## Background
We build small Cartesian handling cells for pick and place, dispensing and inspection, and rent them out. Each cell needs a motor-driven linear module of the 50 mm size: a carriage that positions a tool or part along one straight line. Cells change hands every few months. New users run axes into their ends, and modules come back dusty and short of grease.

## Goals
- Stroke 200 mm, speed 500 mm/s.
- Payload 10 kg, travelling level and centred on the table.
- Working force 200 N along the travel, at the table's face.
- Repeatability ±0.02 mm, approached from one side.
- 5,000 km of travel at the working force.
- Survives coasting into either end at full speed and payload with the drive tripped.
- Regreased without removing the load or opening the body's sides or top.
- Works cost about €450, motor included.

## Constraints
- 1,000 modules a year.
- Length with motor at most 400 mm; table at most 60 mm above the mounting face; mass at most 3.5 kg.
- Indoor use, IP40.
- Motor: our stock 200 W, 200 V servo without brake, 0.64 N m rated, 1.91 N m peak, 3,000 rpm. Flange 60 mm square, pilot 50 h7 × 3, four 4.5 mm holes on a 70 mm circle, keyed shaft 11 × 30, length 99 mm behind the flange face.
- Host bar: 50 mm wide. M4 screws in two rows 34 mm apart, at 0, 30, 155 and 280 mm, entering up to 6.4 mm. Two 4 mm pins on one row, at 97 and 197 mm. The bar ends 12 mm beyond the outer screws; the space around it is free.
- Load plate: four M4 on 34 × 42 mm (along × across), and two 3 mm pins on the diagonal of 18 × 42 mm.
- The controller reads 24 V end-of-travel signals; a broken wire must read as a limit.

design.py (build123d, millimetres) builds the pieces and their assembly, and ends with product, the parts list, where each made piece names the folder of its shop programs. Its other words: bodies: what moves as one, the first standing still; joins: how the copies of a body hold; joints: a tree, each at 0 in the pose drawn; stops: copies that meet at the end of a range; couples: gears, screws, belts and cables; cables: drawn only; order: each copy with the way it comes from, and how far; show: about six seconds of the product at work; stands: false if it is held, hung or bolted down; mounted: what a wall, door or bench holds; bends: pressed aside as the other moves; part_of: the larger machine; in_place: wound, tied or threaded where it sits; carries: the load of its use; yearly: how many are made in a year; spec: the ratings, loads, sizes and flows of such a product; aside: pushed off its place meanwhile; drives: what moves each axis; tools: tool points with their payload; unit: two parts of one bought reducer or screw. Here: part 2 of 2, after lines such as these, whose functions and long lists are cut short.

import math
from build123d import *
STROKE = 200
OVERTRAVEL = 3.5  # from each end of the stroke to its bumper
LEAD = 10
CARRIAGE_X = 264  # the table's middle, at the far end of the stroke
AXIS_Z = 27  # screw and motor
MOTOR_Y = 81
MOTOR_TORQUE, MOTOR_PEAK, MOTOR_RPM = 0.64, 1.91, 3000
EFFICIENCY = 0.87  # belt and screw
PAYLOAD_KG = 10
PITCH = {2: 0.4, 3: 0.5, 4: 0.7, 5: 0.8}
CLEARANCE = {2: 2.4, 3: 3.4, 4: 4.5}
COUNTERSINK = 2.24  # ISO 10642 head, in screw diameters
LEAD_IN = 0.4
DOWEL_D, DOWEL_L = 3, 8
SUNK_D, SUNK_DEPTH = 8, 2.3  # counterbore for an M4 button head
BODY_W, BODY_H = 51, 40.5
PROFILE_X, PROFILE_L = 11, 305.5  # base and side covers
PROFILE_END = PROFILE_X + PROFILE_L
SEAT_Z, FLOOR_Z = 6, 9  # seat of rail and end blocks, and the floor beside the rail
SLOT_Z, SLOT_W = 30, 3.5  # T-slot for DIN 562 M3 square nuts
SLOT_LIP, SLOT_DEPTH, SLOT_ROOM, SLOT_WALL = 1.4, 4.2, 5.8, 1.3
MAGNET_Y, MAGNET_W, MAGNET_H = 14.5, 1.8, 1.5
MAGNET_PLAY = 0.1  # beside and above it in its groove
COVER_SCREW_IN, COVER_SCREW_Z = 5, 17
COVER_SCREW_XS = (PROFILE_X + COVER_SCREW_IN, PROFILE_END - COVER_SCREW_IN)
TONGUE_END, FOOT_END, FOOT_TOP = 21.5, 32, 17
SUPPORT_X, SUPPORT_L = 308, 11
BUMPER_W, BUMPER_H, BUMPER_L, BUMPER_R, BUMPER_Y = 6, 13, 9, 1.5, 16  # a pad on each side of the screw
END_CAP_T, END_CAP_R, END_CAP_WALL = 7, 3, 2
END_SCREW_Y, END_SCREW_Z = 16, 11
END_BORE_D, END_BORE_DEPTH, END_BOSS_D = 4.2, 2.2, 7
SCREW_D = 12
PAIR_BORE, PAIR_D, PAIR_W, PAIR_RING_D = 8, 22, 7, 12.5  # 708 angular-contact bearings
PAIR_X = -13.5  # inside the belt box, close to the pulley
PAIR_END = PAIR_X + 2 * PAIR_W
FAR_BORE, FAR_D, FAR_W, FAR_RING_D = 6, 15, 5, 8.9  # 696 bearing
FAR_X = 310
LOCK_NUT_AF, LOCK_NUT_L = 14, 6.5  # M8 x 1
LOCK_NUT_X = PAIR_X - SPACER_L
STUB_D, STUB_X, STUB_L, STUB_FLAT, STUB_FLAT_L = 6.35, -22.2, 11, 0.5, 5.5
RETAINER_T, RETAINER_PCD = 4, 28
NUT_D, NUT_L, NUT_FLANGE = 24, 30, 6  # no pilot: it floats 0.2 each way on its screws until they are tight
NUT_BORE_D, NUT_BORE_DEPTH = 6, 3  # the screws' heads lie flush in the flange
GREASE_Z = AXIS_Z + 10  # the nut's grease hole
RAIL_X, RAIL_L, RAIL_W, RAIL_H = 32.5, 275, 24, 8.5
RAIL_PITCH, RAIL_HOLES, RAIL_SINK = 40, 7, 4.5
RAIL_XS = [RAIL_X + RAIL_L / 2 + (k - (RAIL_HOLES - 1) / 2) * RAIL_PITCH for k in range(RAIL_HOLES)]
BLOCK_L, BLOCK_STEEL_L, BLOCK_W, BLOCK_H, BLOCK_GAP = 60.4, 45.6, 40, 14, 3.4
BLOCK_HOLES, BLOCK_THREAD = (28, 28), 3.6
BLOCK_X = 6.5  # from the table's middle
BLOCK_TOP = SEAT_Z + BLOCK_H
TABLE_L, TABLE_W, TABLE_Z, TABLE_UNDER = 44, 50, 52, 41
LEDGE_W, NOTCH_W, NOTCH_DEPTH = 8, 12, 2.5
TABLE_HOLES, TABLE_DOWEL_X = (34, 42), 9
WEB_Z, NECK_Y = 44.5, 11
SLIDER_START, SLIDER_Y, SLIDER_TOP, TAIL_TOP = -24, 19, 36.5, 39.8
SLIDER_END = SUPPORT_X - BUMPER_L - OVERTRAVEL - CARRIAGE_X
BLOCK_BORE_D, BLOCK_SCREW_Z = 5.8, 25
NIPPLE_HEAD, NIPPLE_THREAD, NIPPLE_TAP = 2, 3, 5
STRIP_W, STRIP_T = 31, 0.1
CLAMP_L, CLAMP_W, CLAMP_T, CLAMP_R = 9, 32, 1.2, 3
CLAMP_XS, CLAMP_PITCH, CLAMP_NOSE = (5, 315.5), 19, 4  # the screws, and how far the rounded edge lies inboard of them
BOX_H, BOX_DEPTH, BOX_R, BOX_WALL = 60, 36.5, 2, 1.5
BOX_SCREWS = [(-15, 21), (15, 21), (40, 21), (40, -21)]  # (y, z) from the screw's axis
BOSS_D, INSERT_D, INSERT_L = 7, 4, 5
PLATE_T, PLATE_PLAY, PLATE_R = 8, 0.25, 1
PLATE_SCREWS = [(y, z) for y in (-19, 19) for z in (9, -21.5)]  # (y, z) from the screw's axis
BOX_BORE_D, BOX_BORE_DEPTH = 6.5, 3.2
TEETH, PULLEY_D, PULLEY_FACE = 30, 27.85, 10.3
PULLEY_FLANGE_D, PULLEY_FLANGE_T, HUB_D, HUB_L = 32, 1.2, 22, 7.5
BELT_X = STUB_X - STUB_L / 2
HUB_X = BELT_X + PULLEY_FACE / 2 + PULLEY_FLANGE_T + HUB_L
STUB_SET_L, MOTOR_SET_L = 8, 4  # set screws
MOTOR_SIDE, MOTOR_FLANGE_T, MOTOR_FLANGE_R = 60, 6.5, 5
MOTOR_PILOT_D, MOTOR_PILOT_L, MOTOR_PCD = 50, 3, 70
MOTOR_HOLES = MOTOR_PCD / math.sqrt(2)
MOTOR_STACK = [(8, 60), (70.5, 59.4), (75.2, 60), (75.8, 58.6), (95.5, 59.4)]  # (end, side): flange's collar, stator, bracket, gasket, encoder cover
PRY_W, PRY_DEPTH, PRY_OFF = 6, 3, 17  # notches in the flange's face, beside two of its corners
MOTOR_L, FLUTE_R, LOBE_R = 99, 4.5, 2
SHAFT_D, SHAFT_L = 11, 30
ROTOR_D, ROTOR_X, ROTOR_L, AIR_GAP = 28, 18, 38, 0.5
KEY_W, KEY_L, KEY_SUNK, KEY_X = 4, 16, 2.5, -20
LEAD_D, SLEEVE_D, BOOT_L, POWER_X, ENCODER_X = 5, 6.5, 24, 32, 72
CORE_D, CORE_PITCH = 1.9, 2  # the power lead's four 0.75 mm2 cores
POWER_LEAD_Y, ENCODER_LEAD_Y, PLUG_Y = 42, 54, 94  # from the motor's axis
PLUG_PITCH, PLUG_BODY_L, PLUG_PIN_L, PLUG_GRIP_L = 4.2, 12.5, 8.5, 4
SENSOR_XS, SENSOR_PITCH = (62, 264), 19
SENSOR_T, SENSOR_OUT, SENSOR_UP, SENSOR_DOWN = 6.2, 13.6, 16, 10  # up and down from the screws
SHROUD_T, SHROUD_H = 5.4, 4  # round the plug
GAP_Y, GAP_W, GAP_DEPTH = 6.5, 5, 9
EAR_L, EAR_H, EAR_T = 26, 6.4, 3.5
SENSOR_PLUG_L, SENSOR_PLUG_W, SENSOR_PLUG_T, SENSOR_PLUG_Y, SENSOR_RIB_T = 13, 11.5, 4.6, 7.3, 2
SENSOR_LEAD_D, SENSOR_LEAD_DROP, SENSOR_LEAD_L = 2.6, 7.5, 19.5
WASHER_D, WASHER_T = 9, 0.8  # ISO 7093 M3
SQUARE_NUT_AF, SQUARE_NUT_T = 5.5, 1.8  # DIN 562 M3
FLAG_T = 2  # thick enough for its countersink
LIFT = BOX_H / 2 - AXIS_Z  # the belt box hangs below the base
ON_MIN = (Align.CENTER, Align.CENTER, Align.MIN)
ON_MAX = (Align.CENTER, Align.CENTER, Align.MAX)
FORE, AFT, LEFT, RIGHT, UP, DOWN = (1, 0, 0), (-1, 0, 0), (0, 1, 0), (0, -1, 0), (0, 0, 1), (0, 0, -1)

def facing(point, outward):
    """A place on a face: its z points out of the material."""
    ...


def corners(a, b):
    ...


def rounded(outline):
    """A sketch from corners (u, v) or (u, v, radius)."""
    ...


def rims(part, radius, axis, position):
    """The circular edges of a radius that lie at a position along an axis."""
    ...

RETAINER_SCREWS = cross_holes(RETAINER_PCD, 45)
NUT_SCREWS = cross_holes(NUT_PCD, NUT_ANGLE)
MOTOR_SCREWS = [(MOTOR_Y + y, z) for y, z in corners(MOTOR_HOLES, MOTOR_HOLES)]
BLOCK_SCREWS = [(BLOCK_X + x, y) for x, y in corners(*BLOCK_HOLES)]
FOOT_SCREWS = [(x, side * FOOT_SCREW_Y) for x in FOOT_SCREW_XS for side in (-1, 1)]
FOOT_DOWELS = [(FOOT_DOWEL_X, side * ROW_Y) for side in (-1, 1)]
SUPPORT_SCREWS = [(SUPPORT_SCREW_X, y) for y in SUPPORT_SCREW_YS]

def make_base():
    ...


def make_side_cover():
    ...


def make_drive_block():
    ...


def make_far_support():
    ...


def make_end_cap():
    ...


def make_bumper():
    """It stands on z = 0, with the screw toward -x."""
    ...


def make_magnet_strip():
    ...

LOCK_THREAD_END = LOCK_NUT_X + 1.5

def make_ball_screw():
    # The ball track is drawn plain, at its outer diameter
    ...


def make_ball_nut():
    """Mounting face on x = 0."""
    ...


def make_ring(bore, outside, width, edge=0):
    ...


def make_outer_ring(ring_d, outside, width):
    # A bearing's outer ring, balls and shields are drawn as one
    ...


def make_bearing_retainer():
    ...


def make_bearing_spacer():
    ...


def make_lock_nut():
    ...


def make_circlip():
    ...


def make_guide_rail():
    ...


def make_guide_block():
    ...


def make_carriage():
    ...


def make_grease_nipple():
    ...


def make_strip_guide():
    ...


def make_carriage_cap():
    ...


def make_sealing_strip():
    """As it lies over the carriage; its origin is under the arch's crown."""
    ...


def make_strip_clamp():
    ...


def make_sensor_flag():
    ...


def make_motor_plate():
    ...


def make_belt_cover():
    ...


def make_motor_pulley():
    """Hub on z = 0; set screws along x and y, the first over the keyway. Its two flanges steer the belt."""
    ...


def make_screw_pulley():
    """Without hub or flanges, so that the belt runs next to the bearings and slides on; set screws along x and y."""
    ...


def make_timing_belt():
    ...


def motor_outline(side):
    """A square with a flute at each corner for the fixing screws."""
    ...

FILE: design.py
def make_servo_motor():
    """Mounting face on x = 0, leads toward +y."""
    side, cover_x, cover_end = MOTOR_STACK[1][1] / 2, MOTOR_STACK[-2][0], MOTOR_STACK[-1][0]
    with BuildPart() as motor:
        with BuildSketch(Plane.YZ):  # flange
            RectangleRounded(MOTOR_SIDE, MOTOR_SIDE, MOTOR_FLANGE_R)
            with Locations(corners(MOTOR_HOLES, MOTOR_HOLES)):
                Circle(CLEARANCE[4] / 2, mode=Mode.SUBTRACT)
        extrude(amount=MOTOR_FLANGE_T)
        with Locations([(0, way * y, -way * z) for way in (-1, 1) for y, z in ((MOTOR_SIDE / 2, PRY_OFF), (PRY_OFF, MOTOR_SIDE / 2))]):  # pry notches
            Box(2 * PRY_DEPTH, PRY_W, PRY_W, mode=Mode.SUBTRACT)
        with Locations(facing((0, 0, 0), AFT)):
            Cylinder(MOTOR_PILOT_D / 2, MOTOR_PILOT_L, align=ON_MIN)
        chamfer(rims(motor, MOTOR_PILOT_D / 2, Axis.X, -MOTOR_PILOT_L), LEAD_IN)
        start = MOTOR_FLANGE_T
        for end, across in MOTOR_STACK:
            with BuildSketch(Plane.YZ.offset(start)):
                add(rounded(motor_outline(across)))
            extrude(amount=end - start)
            start = end
        with Locations(facing((cover_end, 0, 0), FORE)):  # coned end of the encoder cover
            Cone(28, 19.5, MOTOR_L - cover_end, align=ON_MIN)
        with BuildSketch(Plane.YZ.offset(cover_x)):  # the cover's screws lie in pockets
            with PolarLocations(1, 4), Locations((26, 18)):
                Circle(3.4)
        extrude(amount=4.5, mode=Mode.SUBTRACT)
        for x, place in ((cover_x, (25, 17.5)), (cover_end, (25, -17))):
            with BuildSketch(Plane.YZ.offset(x)):
                with PolarLocations(1, 4), Locations(place):
                    Circle(2.5)
            extrude(amount=2)
        with BuildSketch(Plane.XZ.offset(-side)):  # housing of the power lead
            with Locations((60, 0)):
                Rectangle(28, 36)
        with BuildSketch(Plane.XZ.offset(-side - 11)):
            with Locations((58.5, 0)):
                Rectangle(24, 30)
        loft()
        screws = [facing((60, side + 4, z), LEFT) for z in (-15, 15)]
        with Locations(screws):
            Cylinder(3.2, 8, align=ON_MIN, mode=Mode.SUBTRACT)
            Cylinder(2.3, 1.5, align=ON_MIN)
        with BuildLine():  # its moulded elbow
            FilletPolyline((48, side + 5.5), (POWER_X, side + 5.5), (POWER_X, POWER_LEAD_Y), radius=4.5)
        with BuildSketch(Plane((48, side + 5.5, 0), z_dir=AFT)):
            Circle(SLEEVE_D / 2 + 0.3)
        sweep()
        with Locations(((cover_x + MOTOR_L) / 2, 0, 0)):  # housing of the encoder lead
            Box(MOTOR_L - cover_x, side + 3.5, 27, align=(Align.CENTER, Align.MIN, Align.CENTER))
        with BuildSketch(Plane.XZ.offset(-side - 3.5)):
            with Locations((86.5, 0)):
                Rectangle(20, 27)
        extrude(amount=-2.5, taper=30)
        with Locations([facing((86.5, side + 6, z), LEFT) for z in (-8.5, 8.5)]):
            Cone(2.3, 1.3, 1.3, align=ON_MIN)
        with BuildLine():  # its slanted sleeve
            FilletPolyline((89, side + 1), (ENCODER_X, ENCODER_LEAD_Y - 3), (ENCODER_X, ENCODER_LEAD_Y), radius=5)
        with BuildSketch(Plane((89, side + 1, 0), z_dir=(ENCODER_X - 89, ENCODER_LEAD_Y - side - 4, 0))):
            Circle(SLEEVE_D / 2 + 0.2)
        sweep()
        for x, y in ((POWER_X, POWER_LEAD_Y), (ENCODER_X, ENCODER_LEAD_Y)):  # the leads' soft sleeves, drawn straight and as one with the motor
            with BuildSketch(Plane((x, y, 0), z_dir=LEFT)):
                Circle(SLEEVE_D / 2)
                Circle(LEAD_D / 2 + 0.2, mode=Mode.SUBTRACT)
            extrude(amount=PLUG_Y - PLUG_GRIP_L - y)
        with BuildSketch(Plane((POWER_X, POWER_LEAD_Y, 0), z_dir=LEFT)):  # the elbow's boot runs on over the sleeve
            Circle(SLEEVE_D / 2 + 0.3)
            Circle(SLEEVE_D / 2, mode=Mode.SUBTRACT)
        extrude(amount=BOOT_L)
        with Locations(facing((-MOTOR_PILOT_L, 0, 0), AFT)):
            Cylinder(SHAFT_D / 2 + 0.05, cover_x + MOTOR_PILOT_L, align=ON_MAX, mode=Mode.SUBTRACT)
        with Locations(facing((ROTOR_X - AIR_GAP, 0, 0), FORE)):
            Cylinder(ROTOR_D / 2 + AIR_GAP, ROTOR_L + 2 * AIR_GAP, align=ON_MIN, mode=Mode.SUBTRACT)
    return motor.part


def make_motor_shaft():
    with BuildPart() as shaft:
        with BuildSketch(Plane.YZ.offset(-SHAFT_L)):
            Circle(SHAFT_D / 2)
        extrude(amount=SHAFT_L + MOTOR_STACK[-2][0] - 0.1)
        chamfer(rims(shaft, SHAFT_D / 2, Axis.X, -SHAFT_L), LEAD_IN)
        with Locations(facing((ROTOR_X, 0, 0), FORE)):
            Cylinder(ROTOR_D / 2, ROTOR_L, align=ON_MIN)
        with BuildSketch(Plane.XY.offset(SHAFT_D / 2 - KEY_SUNK)):
            with Locations((KEY_X, 0)):
                SlotOverall(KEY_L, KEY_W)
        extrude(amount=KEY_W, mode=Mode.SUBTRACT)
    return shaft.part


def make_key():
    with BuildPart() as key:
        with BuildSketch():
            SlotOverall(KEY_L, KEY_W)
        extrude(amount=KEY_W)
    return key.part


def make_motor_plug(rows):
    """Two columns of contacts at 4.2 pitch; the lead enters at z = 0, the latch is on +x."""
    wide, high = 2 * PLUG_PITCH + 1.4, rows * PLUG_PITCH + 1.4
    with BuildPart() as plug:
        Box(wide, high, PLUG_BODY_L, align=ON_MIN)
        Box(wide + 1, high + 0.6, 1, align=ON_MIN)
        with Locations((0, 0, PLUG_BODY_L)), GridLocations(PLUG_PITCH, PLUG_PITCH, 2, rows):
            Box(3.6, 3.6, PLUG_PIN_L, align=ON_MIN)
            Cylinder(1.3, PLUG_PIN_L, align=ON_MIN, mode=Mode.SUBTRACT)
        with GridLocations(PLUG_PITCH, PLUG_PITCH, 2, rows):
            Box(3.4, 3.4, 3, align=ON_MIN, mode=Mode.SUBTRACT)
        with BuildSketch(Plane.XZ):
            add(rounded([(wide / 2 + x, z) for x, z in ((0, 8), (1.4, 8), (1.4, 3), (2.6, 3), (2.6, 20), (0.8, 20), (0.8, 18.5), (1.4, 18.5), (1.4, 10), (0, 10))]))
        extrude(amount=1.8, both=True)
        Cylinder(SLEEVE_D / 2 + 0.4, PLUG_GRIP_L, align=ON_MAX)  # the lead's tied sleeve
        with Locations((0, 0, -PLUG_GRIP_L / 2)):
            Cylinder(SLEEVE_D / 2 + 1, 1.2)
    return plug.part


def make_slot_sensor():
    """Mounting face on y = 0, origin between its screws."""
    with BuildPart() as sensor:
        with Locations((0, 0, SENSOR_UP)):
            Box(SENSOR_T, SENSOR_OUT, SENSOR_UP + SENSOR_DOWN - SHROUD_H, align=(Align.CENTER, Align.MAX, Align.MAX))
        with Locations((0, -GAP_Y, SENSOR_UP)):
            Box(SENSOR_T, GAP_W, GAP_DEPTH, align=ON_MAX, mode=Mode.SUBTRACT)
        with Locations([(0, -GAP_Y + side * GAP_W / 2, SENSOR_UP - 3) for side in (-1, 1)]):  # windows of the beam
            Box(0.8, 0.6, 2, mode=Mode.SUBTRACT)
        with BuildSketch(Plane.XZ):
            Rectangle(EAR_L, EAR_H)
            with GridLocations(SENSOR_PITCH, 0, 2, 1):
                Circle(CLEARANCE[3] / 2, mode=Mode.SUBTRACT)
        extrude(amount=EAR_T)
        with Locations((0, -SENSOR_PLUG_Y, -SENSOR_DOWN)):  # shroud and socket, slit for the plug's ribs
            Box(SHROUD_T, SENSOR_PLUG_W + 0.8, SHROUD_H, align=ON_MIN)
            Box(3, SENSOR_PLUG_W - 1, 3, align=ON_MIN, mode=Mode.SUBTRACT)
            Box(SENSOR_RIB_T, SENSOR_OUT, SHROUD_H, align=ON_MIN, mode=Mode.SUBTRACT)
        with Locations([(end * SHROUD_T / 2, -SENSOR_PLUG_Y, SHROUD_H / 2 - SENSOR_DOWN) for end in (-1, 1)]):  # catches of the plug
            Box(1.4, 6, 1.6, mode=Mode.SUBTRACT)
    return sensor.part


def make_sensor_plug():
    with BuildPart() as plug:
        Box(SENSOR_PLUG_T, SENSOR_PLUG_W, SENSOR_PLUG_L, align=ON_MAX)
        with Locations((0, 0, SHROUD_H)):  # grip ribs
            Box(SENSOR_RIB_T, SENSOR_PLUG_W + 1.2, SENSOR_PLUG_L + SHROUD_H, align=ON_MAX)
        Box(3, SENSOR_PLUG_W - 1, 3, align=ON_MIN)
    return plug.part


# ---------------------------------------------------------------- standard parts
HEX_KEY = {2: 1.5, 3: 2.5, 4: 3}
SMALL_HEX_KEY = {3: 2, 4: 2.5}
CAP_HEAD = {2: 3.8, 3: 5.5, 4: 7}


def make_screw(d, length, head, top, key, socket):
    """A screw from the (radius, z) corners of its head; the shank points to -z."""
    with BuildPart() as screw:
        with BuildSketch(Plane.XZ):
            add(rounded([(0, -length), (0.38 * d, -length), (d / 2, 0.12 * d - length), *head, (0, top)]))
        revolve(axis=Axis.Z)
        with BuildSketch(Plane.XY.offset(top)):
            RegularPolygon(key / 2, 6, major_radius=False)
        extrude(amount=-socket, mode=Mode.SUBTRACT)
    return screw.part


def make_cap_screw(d, length):  # ISO 4762
    rim = CAP_HEAD[d] / 2
    return make_screw(d, length, [(d / 2, 0), (rim, 0), (rim, 0.9 * d), (rim - 0.1 * d, d)], d, HEX_KEY[d], 0.55 * d)


def make_button_screw(d, length):  # ISO 7380
    rim, top = 0.95 * d, 0.55 * d
    return make_screw(d, length, [(d / 2, 0), (rim, 0), (rim, 0.15 * top), (0.8 * rim, 0.76 * top, 0.7 * rim), (0.44 * rim, top)], top, SMALL_HEX_KEY[d], d / 3)


def make_countersunk_screw(d, length):  # ISO 10642
    rim = COUNTERSINK * d / 2
    return make_screw(d, length, [(d / 2, d / 2 - rim), (rim, 0)], 0, SMALL_HEX_KEY[d], 0.44 * d)


def make_set_screw(d, length):  # ISO 4026
    return make_screw(d, length, [(d / 2, 0)], 0, d / 2, 0.4 * length)


def make_dowel():  # ISO 2338
    with BuildPart() as dowel:
        Cylinder(DOWEL_D / 2, DOWEL_L, align=ON_MIN)
        chamfer(dowel.edges().filter_by(GeomType.CIRCLE), 0.3)
    return dowel.part


def make_insert():
    with BuildPart() as insert:
        Cylinder(INSERT_D / 2, INSERT_L, align=ON_MAX)
        Hole(3 / 2)
    return insert.part


def make_square_nut():
    with BuildPart() as nut:
        Box(SQUARE_NUT_AF, SQUARE_NUT_AF, SQUARE_NUT_T, align=ON_MIN)
        Hole(3 / 2)
    return nut.part


# ---------------------------------------------------------------- assembly
def spot(x, y=0, z=0):
    """A point of the module in the room."""
    return [x, y, z + LIFT]


def at(x, y=0, z=0):
    return Pos(*spot(x, y, z))


def on(x, y, z, outward, across=None):
    return Plane(spot(x, y, z), x_dir=across, z_dir=outward).location


SENSOR_SCREW_XS = [x + end * SENSOR_PITCH / 2 for x in SENSOR_XS for end in (-1, 1)]
NUT_X = CARRIAGE_X + SLIDER_START
SET_SCREW_X = HUB_X - HUB_L / 2
STUB_GRIP = STUB_D / 2 - STUB_FLAT
KEY_TOP = SHAFT_D / 2 - KEY_SUNK + KEY_W
SIDE_Y = BODY_W / 2

if __name__ == "__main__":
    cover, magnet, bumper, clamp = make_side_cover(), make_magnet_strip(), make_bumper(), make_strip_clamp()
    pair_inner, pair_outer = make_ring(PAIR_BORE, PAIR_RING_D, PAIR_W), make_outer_ring(PAIR_RING_D, PAIR_D, PAIR_W)
    sensor, sensor_plug, washer, square_nut = make_slot_sensor(), make_sensor_plug(), make_ring(3.2, WASHER_D, WASHER_T), make_square_nut()
    m2x6, m3x8, m3x10 = make_cap_screw(2, 6), make_cap_screw(3, 8), make_cap_screw(3, 10)
    m4x8, m4x14 = make_cap_screw(4, 8), make_cap_screw(4, 14)
    button5, button8, button10 = make_button_screw(3, 5), make_button_screw(3, 8), make_button_screw(4, 10)
    stub_set, motor_set, dowel, insert = make_set_screw(4, STUB_SET_L), make_set_screw(4, MOTOR_SET_L), make_dowel(), make_insert()
    middle = PROFILE_X + PROFILE_L / 2
    assembly = Compound(children=[
        at(0) * make_base(),  # Base-1
        at(middle) * Rot(0, 0, 180) * cover,  # Side cover-1
        at(middle) * cover,  # Side cover-2
        *[at(middle, side * MAGNET_Y, BODY_H - MAGNET_PLAY) * magnet for side in (-1, 1)],  # Magnet strip
        *[on(x, side * SIDE_Y, COVER_SCREW_Z, (0, side, 0)) * button8 for side in (-1, 1) for x in COVER_SCREW_XS],  # Cover screw
        at(0) * make_drive_block(),  # Drive block-1
        *[on(x, y, SUNK_DEPTH, DOWN) * button10 for x, y in FOOT_SCREWS],  # Foot screw
        *[at(x, y, SEAT_Z - DOWEL_L / 2) * dowel for x, y in FOOT_DOWELS],  # Dowel
        at(SUPPORT_X) * make_far_support(),  # Far support-1
        *[on(x, y, SUNK_DEPTH, DOWN) * button10 for x, y in SUPPORT_SCREWS],  # Support screw
        at(PROFILE_END) * make_end_cap(),  # End cap-1
        *[on(PROFILE_END + END_CAP_T - END_BORE_DEPTH, side * END_SCREW_Y, END_SCREW_Z, FORE) * m2x6 for side in (-1, 1)],  # End cap screw
        *[on(x, side * BUMPER_Y, AXIS_Z, way, (0, side, 0)) * bumper for x, way in ((TONGUE_END, FORE), (SUPPORT_X, AFT)) for side in (-1, 1)],  # Bumper
        at(RAIL_X + RAIL_L / 2, 0, SEAT_Z) * make_guide_rail(),  # Guide rail-1
        *[at(x, 0, SEAT_Z + RAIL_H - RAIL_SINK) * m4x8 for x in RAIL_XS],  # Rail screw
        at(CARRIAGE_X + BLOCK_X, 0, SEAT_Z) * make_guide_block(),  # Guide block-1
        at(0, 0, AXIS_Z) * make_ball_screw(),  # Ball screw-1
        at(NUT_X, 0, AXIS_Z) * make_ball_nut(),  # Ball nut-1
        *[on(NUT_X - NUT_FLANGE + NUT_BORE_DEPTH, y, AXIS_Z + z, AFT) * m3x8 for y, z in NUT_SCREWS],  # Nut screw
        *[on(PAIR_X + k * PAIR_W, 0, AXIS_Z, FORE) * pair_inner for k in (0, 1)],  # Thrust bearing inner ring
        *[on(PAIR_X + k * PAIR_W, 0, AXIS_Z, FORE) * pair_outer for k in (0, 1)],  # Thrust bearing outer ring
        on(PAIR_X, 0, AXIS_Z, AFT, LEFT) * make_bearing_retainer(),  # Bearing retainer-1
        *[on(PAIR_X - RETAINER_T, y, AXIS_Z + z, AFT) * m3x10 for y, z in RETAINER_SCREWS],  # Retainer screw
        on(PAIR_X, 0, AXIS_Z, AFT) * make_bearing_spacer(),  # Bearing spacer-1
        on(LOCK_NUT_X, 0, AXIS_Z, AFT, RIGHT) * make_lock_nut(),  # Lock nut-1
        on(LOCK_NUT_X - LOCK_NUT_L / 2, 0, AXIS_Z + PAIR_BORE / 2 + 3, UP) * make_set_screw(3, 3),  # Locking screw-1
        on(FAR_X, 0, AXIS_Z, FORE) * make_ring(FAR_BORE, FAR_RING_D, FAR_W),  # Far bearing inner ring-1
        on(FAR_X, 0, AXIS_Z, FORE) * make_outer_ring(FAR_RING_D, FAR_D, FAR_W),  # Far bearing outer ring-1
        on(FAR_X + FAR_W, 0, AXIS_Z, FORE, LEFT) * make_circlip(),  # Circlip-1
        at(CARRIAGE_X) * make_carriage(),  # Carriage-1
        *[at(CARRIAGE_X + x, y, BLOCK_SCREW_Z) * m3x8 for x, y in BLOCK_SCREWS],  # Block screw
        on(CARRIAGE_X + SLIDER_END, 0, GREASE_Z, FORE, LEFT) * make_grease_nipple(),  # Grease nipple-1
        at(CARRIAGE_X, 0, WEB_Z) * make_strip_guide(),  # Strip guide-1
        at(CARRIAGE_X) * make_carriage_cap(),  # Carriage cap-1
        at(CARRIAGE_X, -TABLE_HOLES[1] / 2, TABLE_Z - NOTCH_DEPTH) * make_sensor_flag(),  # Sensor flag-1
        at(CARRIAGE_X, -TABLE_HOLES[1] / 2, TABLE_Z - NOTCH_DEPTH + FLAG_T) * make_countersunk_screw(3, 6),  # Flag screw-1
        at(CARRIAGE_X, 0, BODY_H) * make_sealing_strip(),  # Sealing strip-1
        at(CLAMP_XS[0], 0, BODY_H + STRIP_T) * clamp,  # Strip clamp-1
        at(CLAMP_XS[1], 0, BODY_H + STRIP_T) * Rot(0, 0, 180) * clamp,  # Strip clamp-2
        *[at(x, side * CLAMP_PITCH / 2, BODY_H + STRIP_T + CLAMP_T) * button5 for x in CLAMP_XS for side in (-1, 1)],  # Clamp screw
        at(0, 0, AXIS_Z) * make_motor_plate(),  # Motor plate-1
        *[on(-PLATE_T, y, AXIS_Z + z, AFT) * m4x14 for y, z in PLATE_SCREWS],  # Plate screw
        at(0, MOTOR_Y, AXIS_Z) * make_servo_motor(),  # Servo motor-1
        at(0, MOTOR_Y, AXIS_Z) * make_motor_shaft(),  # Motor shaft-1
        on(POWER_X, MOTOR_Y + PLUG_Y, AXIS_Z, LEFT, FORE) * make_motor_plug(2),  # Power plug-1
        on(ENCODER_X, MOTOR_Y + PLUG_Y, AXIS_Z, LEFT, FORE) * make_motor_plug(3),  # Encoder plug-1
        at(KEY_X, MOTOR_Y, AXIS_Z + KEY_TOP - KEY_W) * make_key(),  # Key-1
        *[on(MOTOR_FLANGE_T, y, AXIS_Z + z, FORE) * m4x14 for y, z in MOTOR_SCREWS],  # Motor screw
        on(STUB_X, 0, AXIS_Z, AFT, RIGHT) * make_screw_pulley(),  # Screw pulley-1
        on(HUB_X, MOTOR_Y, AXIS_Z, AFT, UP) * make_motor_pulley(),  # Motor pulley-1
        on(BELT_X, -STUB_GRIP - STUB_SET_L, AXIS_Z, RIGHT) * stub_set,  # Long set screw-1
        on(BELT_X, 0, AXIS_Z + STUB_GRIP + STUB_SET_L, UP) * stub_set,  # Long set screw-2
        on(SET_SCREW_X, MOTOR_Y, AXIS_Z + KEY_TOP + MOTOR_SET_L, UP) * motor_set,  # Set screw-1
        on(SET_SCREW_X, MOTOR_Y + SHAFT_D / 2 + MOTOR_SET_L, AXIS_Z, LEFT) * motor_set,  # Set screw-2
        at(BELT_X, 0, AXIS_Z) * make_timing_belt(),  # Timing belt-1
        at(0, 0, AXIS_Z) * make_belt_cover(),  # Belt cover-1
        *[on(-PLATE_T, y, AXIS_Z + z, FORE) * insert for y, z in BOX_SCREWS],  # Insert
        *[on(-BOX_BORE_DEPTH, y, AXIS_Z + z, FORE) * m3x10 for y, z in BOX_SCREWS],  # Belt cover screw
        *[at(x, -SIDE_Y, SLOT_Z) * sensor for x in SENSOR_XS],  # Slot sensor
        *[at(x, -SIDE_Y - SENSOR_PLUG_Y, SLOT_Z - SENSOR_DOWN) * sensor_plug for x in SENSOR_XS],  # Sensor plug
        *[on(x, SLOT_LIP - SIDE_Y, SLOT_Z, LEFT, FORE) * square_nut for x in SENSOR_SCREW_XS],  # Sensor nut
        *[on(x, -SIDE_Y - EAR_T, SLOT_Z, RIGHT) * washer for x in SENSOR_SCREW_XS],  # Sensor washer
        *[on(x, -SIDE_Y - EAR_T - WASHER_T, SLOT_Z, RIGHT) * m3x8 for x in SENSOR_SCREW_XS],  # Sensor screw
    ])


# ---------------------------------------------------------------- product
def copies(name, count, first=1):
    return [f"{name}-{k}" for k in range(first, first + count)]


def put(names, way, travel):
    return {"put": [names] if isinstance(names, str) else names, "from": way, "travel": travel}


def thread(male, d, pitch, start, end):
    return {"male": male, "d": d, "pitch": pitch, "from": start, "to": end}


def set_screw_threads(first, second, rim, z):
    return [thread(False, 4, PITCH[4], (first, 0, z), (rim, 0, z)), thread(False, 4, PITCH[4], (0, second, z), (0, rim, z))]


def made(folder, material, finish, **more):
    return {"folder": folder, "material": material, "finish": finish, **more}


def bought(name, material, finish, grams, **more):
    return {"bought": name, "material": material, "finish": finish, "grams": grams, **more}


def sensor_lead(x):
    y, top = -SIDE_Y - SENSOR_PLUG_Y, SLOT_Z - SENSOR_DOWN - SENSOR_PLUG_L
    return {"d": SENSOR_LEAD_D, "finish": "black rubber", "through": [
        ["frame", spot(x, y, top), DOWN], ["frame", spot(x - SENSOR_LEAD_DROP, y, top - SENSOR_LEAD_DROP), AFT], ["frame", spot(x - SENSOR_LEAD_L, y, top - SENSOR_LEAD_DROP), AFT]]}


def motor_lead(x, y, z, d, colour):
    return {"d": d, "finish": colour + " plastic", "through": [
        ["frame", spot(x, MOTOR_Y + y, AXIS_Z + z), LEFT], ["frame", spot(x, MOTOR_Y + PLUG_Y - PLUG_GRIP_L, AXIS_Z + z), LEFT]]}


POWER_CORES = zip(corners(CORE_PITCH, CORE_PITCH), ("red", "white", "black", "green and yellow"))  # U, V, W, earth
ANODISED, GREY, MOTOR_BLUE = "anodised aluminium", "#b9b9b9 plastic", "#5c5cb8"
MOTOR = "AC servo motor 200 W, 200 V, 0.64 N m, 3000 rpm, 60 frame, 20-bit encoder, with two leads"
BALL_SCREW = "ball screw and nut 12 x 10, C7, compact nut, ends machined, 3.3 kN"
GUIDE = "profile rail and carriage wide miniature 12, long block, 24 x 8.5, 275 long, 5.1 kN"
THRUST_BEARING = "angular contact ball bearing 708, 8 x 22 x 7, matched back to back"
SENSOR = "slot photo sensor 5 mm, NPN, 5 to 24 V, 35 mA, with 4-pole plug and lead"
NEWTONS_PER_NM = 2 * math.pi * EFFICIENCY / (LEAD / 1000)

product = {
    "name": "Ball-screw linear module, size 50, with folded servo motor",
    "yearly": 1000,
    "pieces": {
        "Base": made("base", "aluminium 6063-T6", ANODISED),
        "Side cover": made("side_cover", "aluminium 6063-T6", ANODISED),
        "Drive block": made("drive_block", "aluminium 6061-T6", ANODISED),
        "Far support": made("far_support", "aluminium 6061-T6", ANODISED),
        "End cap": made("end_cap", "ABS", GREY),
        "Bumper": made("bumper", "TPU", "#d9a441 plastic"),
        "Bearing retainer": made("bearing_retainer", "mild steel S235", "blackened steel"),
        "Bearing spacer": made("bearing_spacer", "free-cutting steel 11SMnPb30", "blackened steel"),
        "Carriage": made("carriage", "aluminium 6063-T6", ANODISED),
        "Strip guide": made("strip_guide", "acetal (POM)", "white plastic"),
        "Carriage cap": made("carriage_cap", "acetal (POM)", "#3c3c3c plastic"),
        "Sensor flag": made("sensor_flag", "steel DC01", "zinc steel"),
        "Sealing strip": made("sealing_strip", "stainless spring steel 301", "stainless steel", flexible=True),
        "Strip clamp": made("strip_clamp", "stainless steel 304", "stainless steel"),
        "Motor plate": made("motor_plate", "aluminium 6061-T6", ANODISED),
        "Belt cover": made("belt_cover", "ABS", GREY),
        "Servo motor": bought(MOTOR, "aluminium", MOTOR_BLUE + " paint", 720),
        "Motor shaft": bought(MOTOR, "steel", "bright steel", 230),
        "Power plug": bought("power connector, 4 poles, 4.2 pitch, 250 V 9 A, keyed and latching", "PA6", MOTOR_BLUE + " plastic", 3),
        "Encoder plug": bought("signal connector, 6 poles, 4.2 pitch, keyed and latching", "PA6", MOTOR_BLUE + " plastic", 4),
        "Key": bought("parallel key DIN6885 A 4 x 4 x 16, steel C45", "steel C45", "bright steel", 1.9),
        "Ball screw": bought(BALL_SCREW, "bearing steel", "bright steel", 255, threads=[
            thread(True, SCREW_D, LEAD, (PAIR_END, 0, 0), (FAR_X - 1, 0, 0)), thread(True, PAIR_BORE, 1, (STUB_X, 0, 0), (LOCK_THREAD_END, 0, 0))]),
        "Ball nut": bought(BALL_SCREW, "bearing steel", "grey steel", 80, threads=[thread(False, SCREW_D, LEAD, (-NUT_L, 0, 0), (0, 0, 0))]),
        "Guide rail": bought(GUIDE, "bearing steel", "ground steel", 410),
        "Guide block": bought(GUIDE, "bearing steel", "ground steel", 103, threads=[
            thread(False, 3, PITCH[3], (x, y, BLOCK_H), (x, y, BLOCK_H - BLOCK_THREAD)) for x, y in corners(*BLOCK_HOLES)]),
        "Thrust bearing inner ring": bought(THRUST_BEARING, "bearing steel", "ground steel", 4),
        "Thrust bearing outer ring": bought(THRUST_BEARING, "bearing steel", "ground steel", 8),
        "Far bearing inner ring": {"bought": "BEARING 696"},
        "Far bearing outer ring": {"bought": "BEARING 696"},
        "Lock nut": bought("bearing lock nut M8x1, 14 across flats, tapped M3 for a locking screw", "steel C45", "blackened steel", 6, threads=[
            thread(False, PAIR_BORE, 1, (0, 0, 0), (0, 0, LOCK_NUT_L)), thread(False, 3, PITCH[3], (0, PAIR_BORE / 2, LOCK_NUT_L / 2), (0, LOCK_NUT_AF / 2, LOCK_NUT_L / 2))]),
        "Circlip": bought("shaft circlip DIN 471 6 x 0.7, groove 5.7 x 0.8", "spring steel", "blackened spring steel", 0.14, flexible=True),
        "Screw pulley": bought("timing pulley HTD 3M, 30 teeth, 9 mm belt, no hub, no flanges, bore 6.35", "aluminium 6061", "aluminium", 15,
                               threads=set_screw_threads(STUB_D / 2, STUB_D / 2, PULLEY_D / 2, STUB_L / 2)),
        "Motor pulley": bought("timing pulley HTD 3M, 30 teeth, 9 mm belt, bore 11, keyway", "aluminium 6061", "aluminium", 23,
                               threads=set_screw_threads(KEY_TOP + 0.3, SHAFT_D / 2, HUB_D / 2, HUB_L / 2)),
        "Timing belt": bought("timing belt round-tooth 3 mm, 9 wide, endless, 252 long, 84 teeth", "rubber", "black rubber", 5, flexible=True),
        "Magnet strip": bought("flexible magnet strip 1.8 x 1.5, cut to length", "rubber", "black rubber", 3),
        "Grease nipple": bought("flush grease nipple M3, funnel type", "steel", "zinc steel", 0.3, threads=[thread(True, 3, PITCH[3], (0, 0, 0), (0, 0, -NIPPLE_THREAD))]),
        "Slot sensor": bought(SENSOR, "PBT", "black plastic", 3),
        "Sensor plug": bought(SENSOR, "PA6", "black plastic", 2),
        "Sensor nut": bought("square nut DIN 562 M3", "mild steel", "zinc steel", 0.35, threads=[thread(False, 3, PITCH[3], (0, 0, 0), (0, 0, SQUARE_NUT_T))]),
        "Sensor washer": bought("large or penny washer ISO7093 M3, 9 x 0.8, zinc steel", "mild steel", "zinc steel", 0.35),
        "Sensor screw": {"bought": "ISO4762 M3x8", "finish": "grey steel"},
        "Cover screw": {"bought": "ISO7380 M3x8", "finish": "stainless steel"},
        "Clamp screw": {"bought": "ISO7380 M3x5", "finish": "stainless steel"},
        "Flag screw": {"bought": "ISO10642 M3x6", "finish": "stainless steel"},
        "End cap screw": {"bought": "ISO4762 M2x6"},
        "Support screw": {"bought": "ISO7380 M4x10"},
        "Foot screw": {"bought": "ISO7380 M4x10"},
        "Rail screw": {"bought": "ISO4762 M4x8"},
        "Block screw": {"bought": "ISO4762 M3x8"},
        "Nut screw": {"bought": "ISO4762 M3x8"},
        "Retainer screw": {"bought": "ISO4762 M3x10"},
        "Plate screw": {"bought": "ISO4762 M4x14"},
        "Motor screw": {"bought": "ISO4762 M4x14"},
        "Belt cover screw": {"bought": "ISO4762 M3x10"},
        "Long set screw": {"bought": "ISO4026 M4x8"},
        "Set screw": {"bought": "ISO4026 M4x4"},
        "Locking screw": {"bought": "ISO4026 M3x3"},
        "Dowel": {"bought": "ISO2338 3x8"},
        "Insert": {"bought": "INSERT M3x5"},
    },

    "bodies": {
        "frame": ["Base-1"],
        "carriage": ["Carriage-1", "Guide block-1", "Ball nut-1", "Strip guide-1", "Carriage cap-1", "Sensor flag-1", "Flag screw-1", "Grease nipple-1",
                     *copies("Block screw", 4), *copies("Nut screw", 4)],
        "screw": ["Ball screw-1", *copies("Thrust bearing inner ring", 2), "Far bearing inner ring-1", "Circlip-1", "Bearing spacer-1", "Lock nut-1",
                  "Locking screw-1", "Screw pulley-1", *copies("Long set screw", 2)],
        "rotor": ["Motor shaft-1", "Key-1", "Motor pulley-1", *copies("Set screw", 2)],
    },
    "joins": [
        *[[dowel, "Drive block-1", "press"] for dowel in copies("Dowel", 2)],
        *[[bumper, "Drive block-1", "press"] for bumper in copies("Bumper", 2)],
        *[[bumper, "Far support-1", "press"] for bumper in copies("Bumper", 2, 3)],
        ["Magnet strip-1", "Side cover-1", "glue"],
        ["Magnet strip-2", "Side cover-2", "glue"],
        *[[insert, "Belt cover-1", "press"] for insert in copies("Insert", 4)],  # knurled, and sunk in hot
        ["Carriage cap-1", "Carriage-1", "snap"],  # four square catches, 0.5 deep; the strip lifts the cap with 3 N, or 5 N when it is set taut with 5 N
    ],
    "joints": [
        {"name": "travel", "type": "slide", "on": "frame", "moves": "carriage", "at": spot(CARRIAGE_X + BLOCK_X, 0, BLOCK_TOP), "axis": FORE,
         "range": [-STROKE - OVERTRAVEL, OVERTRAVEL]},
        {"name": "screw", "type": "hinge", "on": "frame", "moves": "screw", "at": spot(PAIR_X + PAIR_W, 0, AXIS_Z), "axis": FORE},
        {"name": "rotor", "type": "hinge", "on": "frame", "moves": "rotor", "at": spot(0, MOTOR_Y, AXIS_Z), "axis": FORE},
    ],
    # In use the drive's travel limits brake the axis before it reaches them.
    "stops": [
        {"joint": "travel", "at": -STROKE - OVERTRAVEL, "between": ["Ball nut-1", "Bumper-1"]},
        {"joint": "travel", "at": OVERTRAVEL, "between": ["Carriage-1", "Bumper-3"]},
    ],
    "couples": [
        {"follows": "screw", "drive": "travel", "ratio": -360 / LEAD, "between": ["Ball screw-1", "Ball nut-1"], "unit": True},
        {"follows": "rotor", "drive": "screw", "between": ["Motor pulley-1", "Screw pulley-1"], "belt": "Timing belt-1"},
    ],
    # The carriage lifts the strip out of its way with the acetal guide, and lays it down with the cap; its own metal stays 0.7 clear.
    # The strip is flat when free and clamped to the frame. Its arch travels with the carriage, but is drawn in one place
    "bends": [["Sealing strip-1", part] for part in ("Strip guide-1", "Carriage cap-1", "Carriage-1")],
    "drives": [{"joint": "travel", "by": ["Servo motor-1", "Motor shaft-1"], "rated": int(MOTOR_TORQUE * NEWTONS_PER_NM),
                "peak": int(MOTOR_PEAK * NEWTONS_PER_NM), "speed": MOTOR_RPM / 60 * LEAD, "brake": False}],
    "tools": [{"on": "Carriage-1", "at": spot(CARRIAGE_X, 0, TABLE_Z), "payload_kg": PAYLOAD_KG}],
    # Supply rails, all from the host's cabinet:
    #   200 V three-phase from the servo drive, 1.6 A rated and 4.9 A peak: power plug (U, V, W, earth), 4 x 0.75 mm2 lead, motor.
    #   5 V, 0.2 A from the servo drive: encoder plug (5 V, 0 V, data pair, screen), screened lead, encoder.
    #   24 V, 0.1 A from the controller: each sensor's lead (24 V, mode, output, 0 V); the outputs conduct while the beam is clear.
    #   As drawn the sensors mark the stroke's ends, 6 and 4 mm inside them. As limits they are slid that far outward in their slot.
    #   The drive's breaker and overload trip protect the motor; the host's stop button removes its torque. The motor has no brake.
    # The sensors' leads run on to the controller and are drawn cut short
    "cables": [
        *[motor_lead(POWER_X + x, POWER_LEAD_Y, z, CORE_D, colour) for (x, z), colour in POWER_CORES],
        motor_lead(ENCODER_X, ENCODER_LEAD_Y, 0, LEAD_D, MOTOR_BLUE),
        *[sensor_lead(x) for x in SENSOR_XS],
    ],
    # The screws of rail, blocks, carriage, bearings, motor and pulleys go in with medium thread locker; the retainer's take 0.6 N m.
    # The base lies in a fixture that is open below, so it is never turned over.
    "order": [
        {"put": ["Base-1"]},
        put(["Guide rail-1", "Guide block-1"], UP, 20),
        put(copies("Rail screw", RAIL_HOLES - 2), UP, 20),
        {**put(copies("Rail screw", 2, RAIL_HOLES - 1), UP, 20), "aside": {"Guide block-1": [-2 * RAIL_PITCH, 0, 0]}},
        {"group": "spindle", "steps": [
            {"put": ["Drive block-1"]},
            put(copies("Dowel", 2), DOWN, 12),
            put(["Ball screw-1", "Ball nut-1"], FORE, 70),
            put(["Thrust bearing inner ring-2", "Thrust bearing outer ring-2"], AFT, 40),
            put(["Thrust bearing inner ring-1", "Thrust bearing outer ring-1"], AFT, 35),
            put("Bearing spacer-1", AFT, 25),
            put("Lock nut-1", AFT, 25),
            put("Locking screw-1", UP, 15),
            put("Bearing retainer-1", AFT, 25),
            put(copies("Retainer screw", 4), AFT, 15),
            put(["Far bearing inner ring-1", "Far bearing outer ring-1"], FORE, 10),
            put("Circlip-1", FORE, 5),
        ]},
        put("@spindle", UP, 30),
        put(copies("Foot screw", 4), DOWN, 15),
        {"group": "slider", "steps": [{"put": ["Carriage-1"]}, put("Grease nipple-1", FORE, 8)]},
        put("@slider", UP, 30),
        put(copies("Block screw", 4), UP, 40),
        # Left loose until the carriage is run up to the drive block, where the nut centres on the screw; tightened through that block's holes.
        put(copies("Nut screw", 4), AFT, 30),
        put(copies("Bumper", 2), FORE, 20),
        {"group": "far end", "steps": [{"put": ["Far support-1"]}, put(copies("Bumper", 2, 3), AFT, 10)]},
        put("@far end", FORE, 25),
        # Tightened with the carriage at the far end, where the support centres on the screw.
        put(copies("Support screw", len(SUPPORT_SCREWS)), DOWN, 15),
        {"group": "sensor side", "steps": [{"put": ["Side cover-1"]}, put("Magnet strip-1", UP, 5), put(copies("Sensor nut", 2), AFT, 70), put(copies("Sensor nut", 2, 3), FORE, 70)]},
        {"group": "motor side", "steps": [{"put": ["Side cover-2"]}, put("Magnet strip-2", UP, 5)]},
        put("@sensor side", RIGHT, 20),
        put("@motor side", LEFT, 20),
        put(copies("Cover screw", 2), RIGHT, 12),
        put(copies("Cover screw", 2, 3), LEFT, 12),
        put("Motor plate-1", AFT, 40),
        put(copies("Plate screw", 4), AFT, 20),
        put(["Servo motor-1", "Motor shaft-1"], FORE, 35),
        put(["Power plug-1", "Encoder plug-1"], LEFT, 10),  # they come crimped on the motor's leads
        put(copies("Motor screw", 4), FORE, 110),
        put("Key-1", UP, 30),
        put(["Screw pulley-1", "Motor pulley-1"], AFT, 25),
        put("Long set screw-1", RIGHT, 25),
        put(["Long set screw-2", "Set screw-1"], UP, 30),
        put("Set screw-2", LEFT, 30),
        # A spring gauge then pulls the plate outward with 100 N, 50 N a span, while its four screws are tightened.
        # Endless: with the plate slid inward it is looped over the motor's pulley and pushed onto the screw's
        {"put": ["Timing belt-1"], "in_place": "wound"},
        put("Strip guide-1", UP, 15),  # its pegs locate it, and strip and cap shut it in
        put("Sealing strip-1", UP, 25),
        put("Carriage cap-1", UP, 15),
        put(copies("Strip clamp", 2), UP, 20),
        put(copies("Clamp screw", 4), UP, 25),
        # Every 100 km only this cap comes off: with the carriage at the far end, a needle greases nut and guide block through the support.
        put("End cap-1", FORE, 10),
        put(copies("End cap screw", 2), FORE, 12),
        put(copies("Slot sensor", 2) + copies("Sensor plug", 2), RIGHT, 10),
        put(copies("Sensor washer", 4), RIGHT, 15),
        put(copies("Sensor screw", 4), RIGHT, 20),
        put("Sensor flag-1", UP, 15),
        put("Flag screw-1", UP, 10),
        {"group": "belt cover", "steps": [{"put": ["Belt cover-1"]}, put(copies("Insert", 4), FORE, 15)]},
        put("@belt cover", AFT, 40),
        put(copies("Belt cover screw", 4), FORE, 15),
    ],
    "show": [
        {"move": {"travel": -STROKE}, "seconds": 1.6},
        {"move": {"travel": -STROKE / 2}, "seconds": 1},
        {"move": {"travel": -STROKE * 3 / 4}, "seconds": 0.8},
        {"move": {"travel": -STROKE / 4}, "seconds": 1.2},
        {"move": {"travel": 0}, "seconds": 1},
    ],
    "carries": [{"on": ["Carriage-1"], "newtons": PAYLOAD_KG * 9.81}],
    "stands": False,
    "mounted": ["Base-1"],
    "part_of": "Cartesian handling machine",
    "spec": {
        "size": [BOX_DEPTH + PROFILE_END + END_CAP_T, None, BOX_H],
        "grams": 3000,
        "ip": 40,
        "work": [{"drive": "rotor", "by": "motor", "out": "travel", "travel": STROKE, "newtons": 200, "rated": MOTOR_TORQUE * 1000}],
    },
}
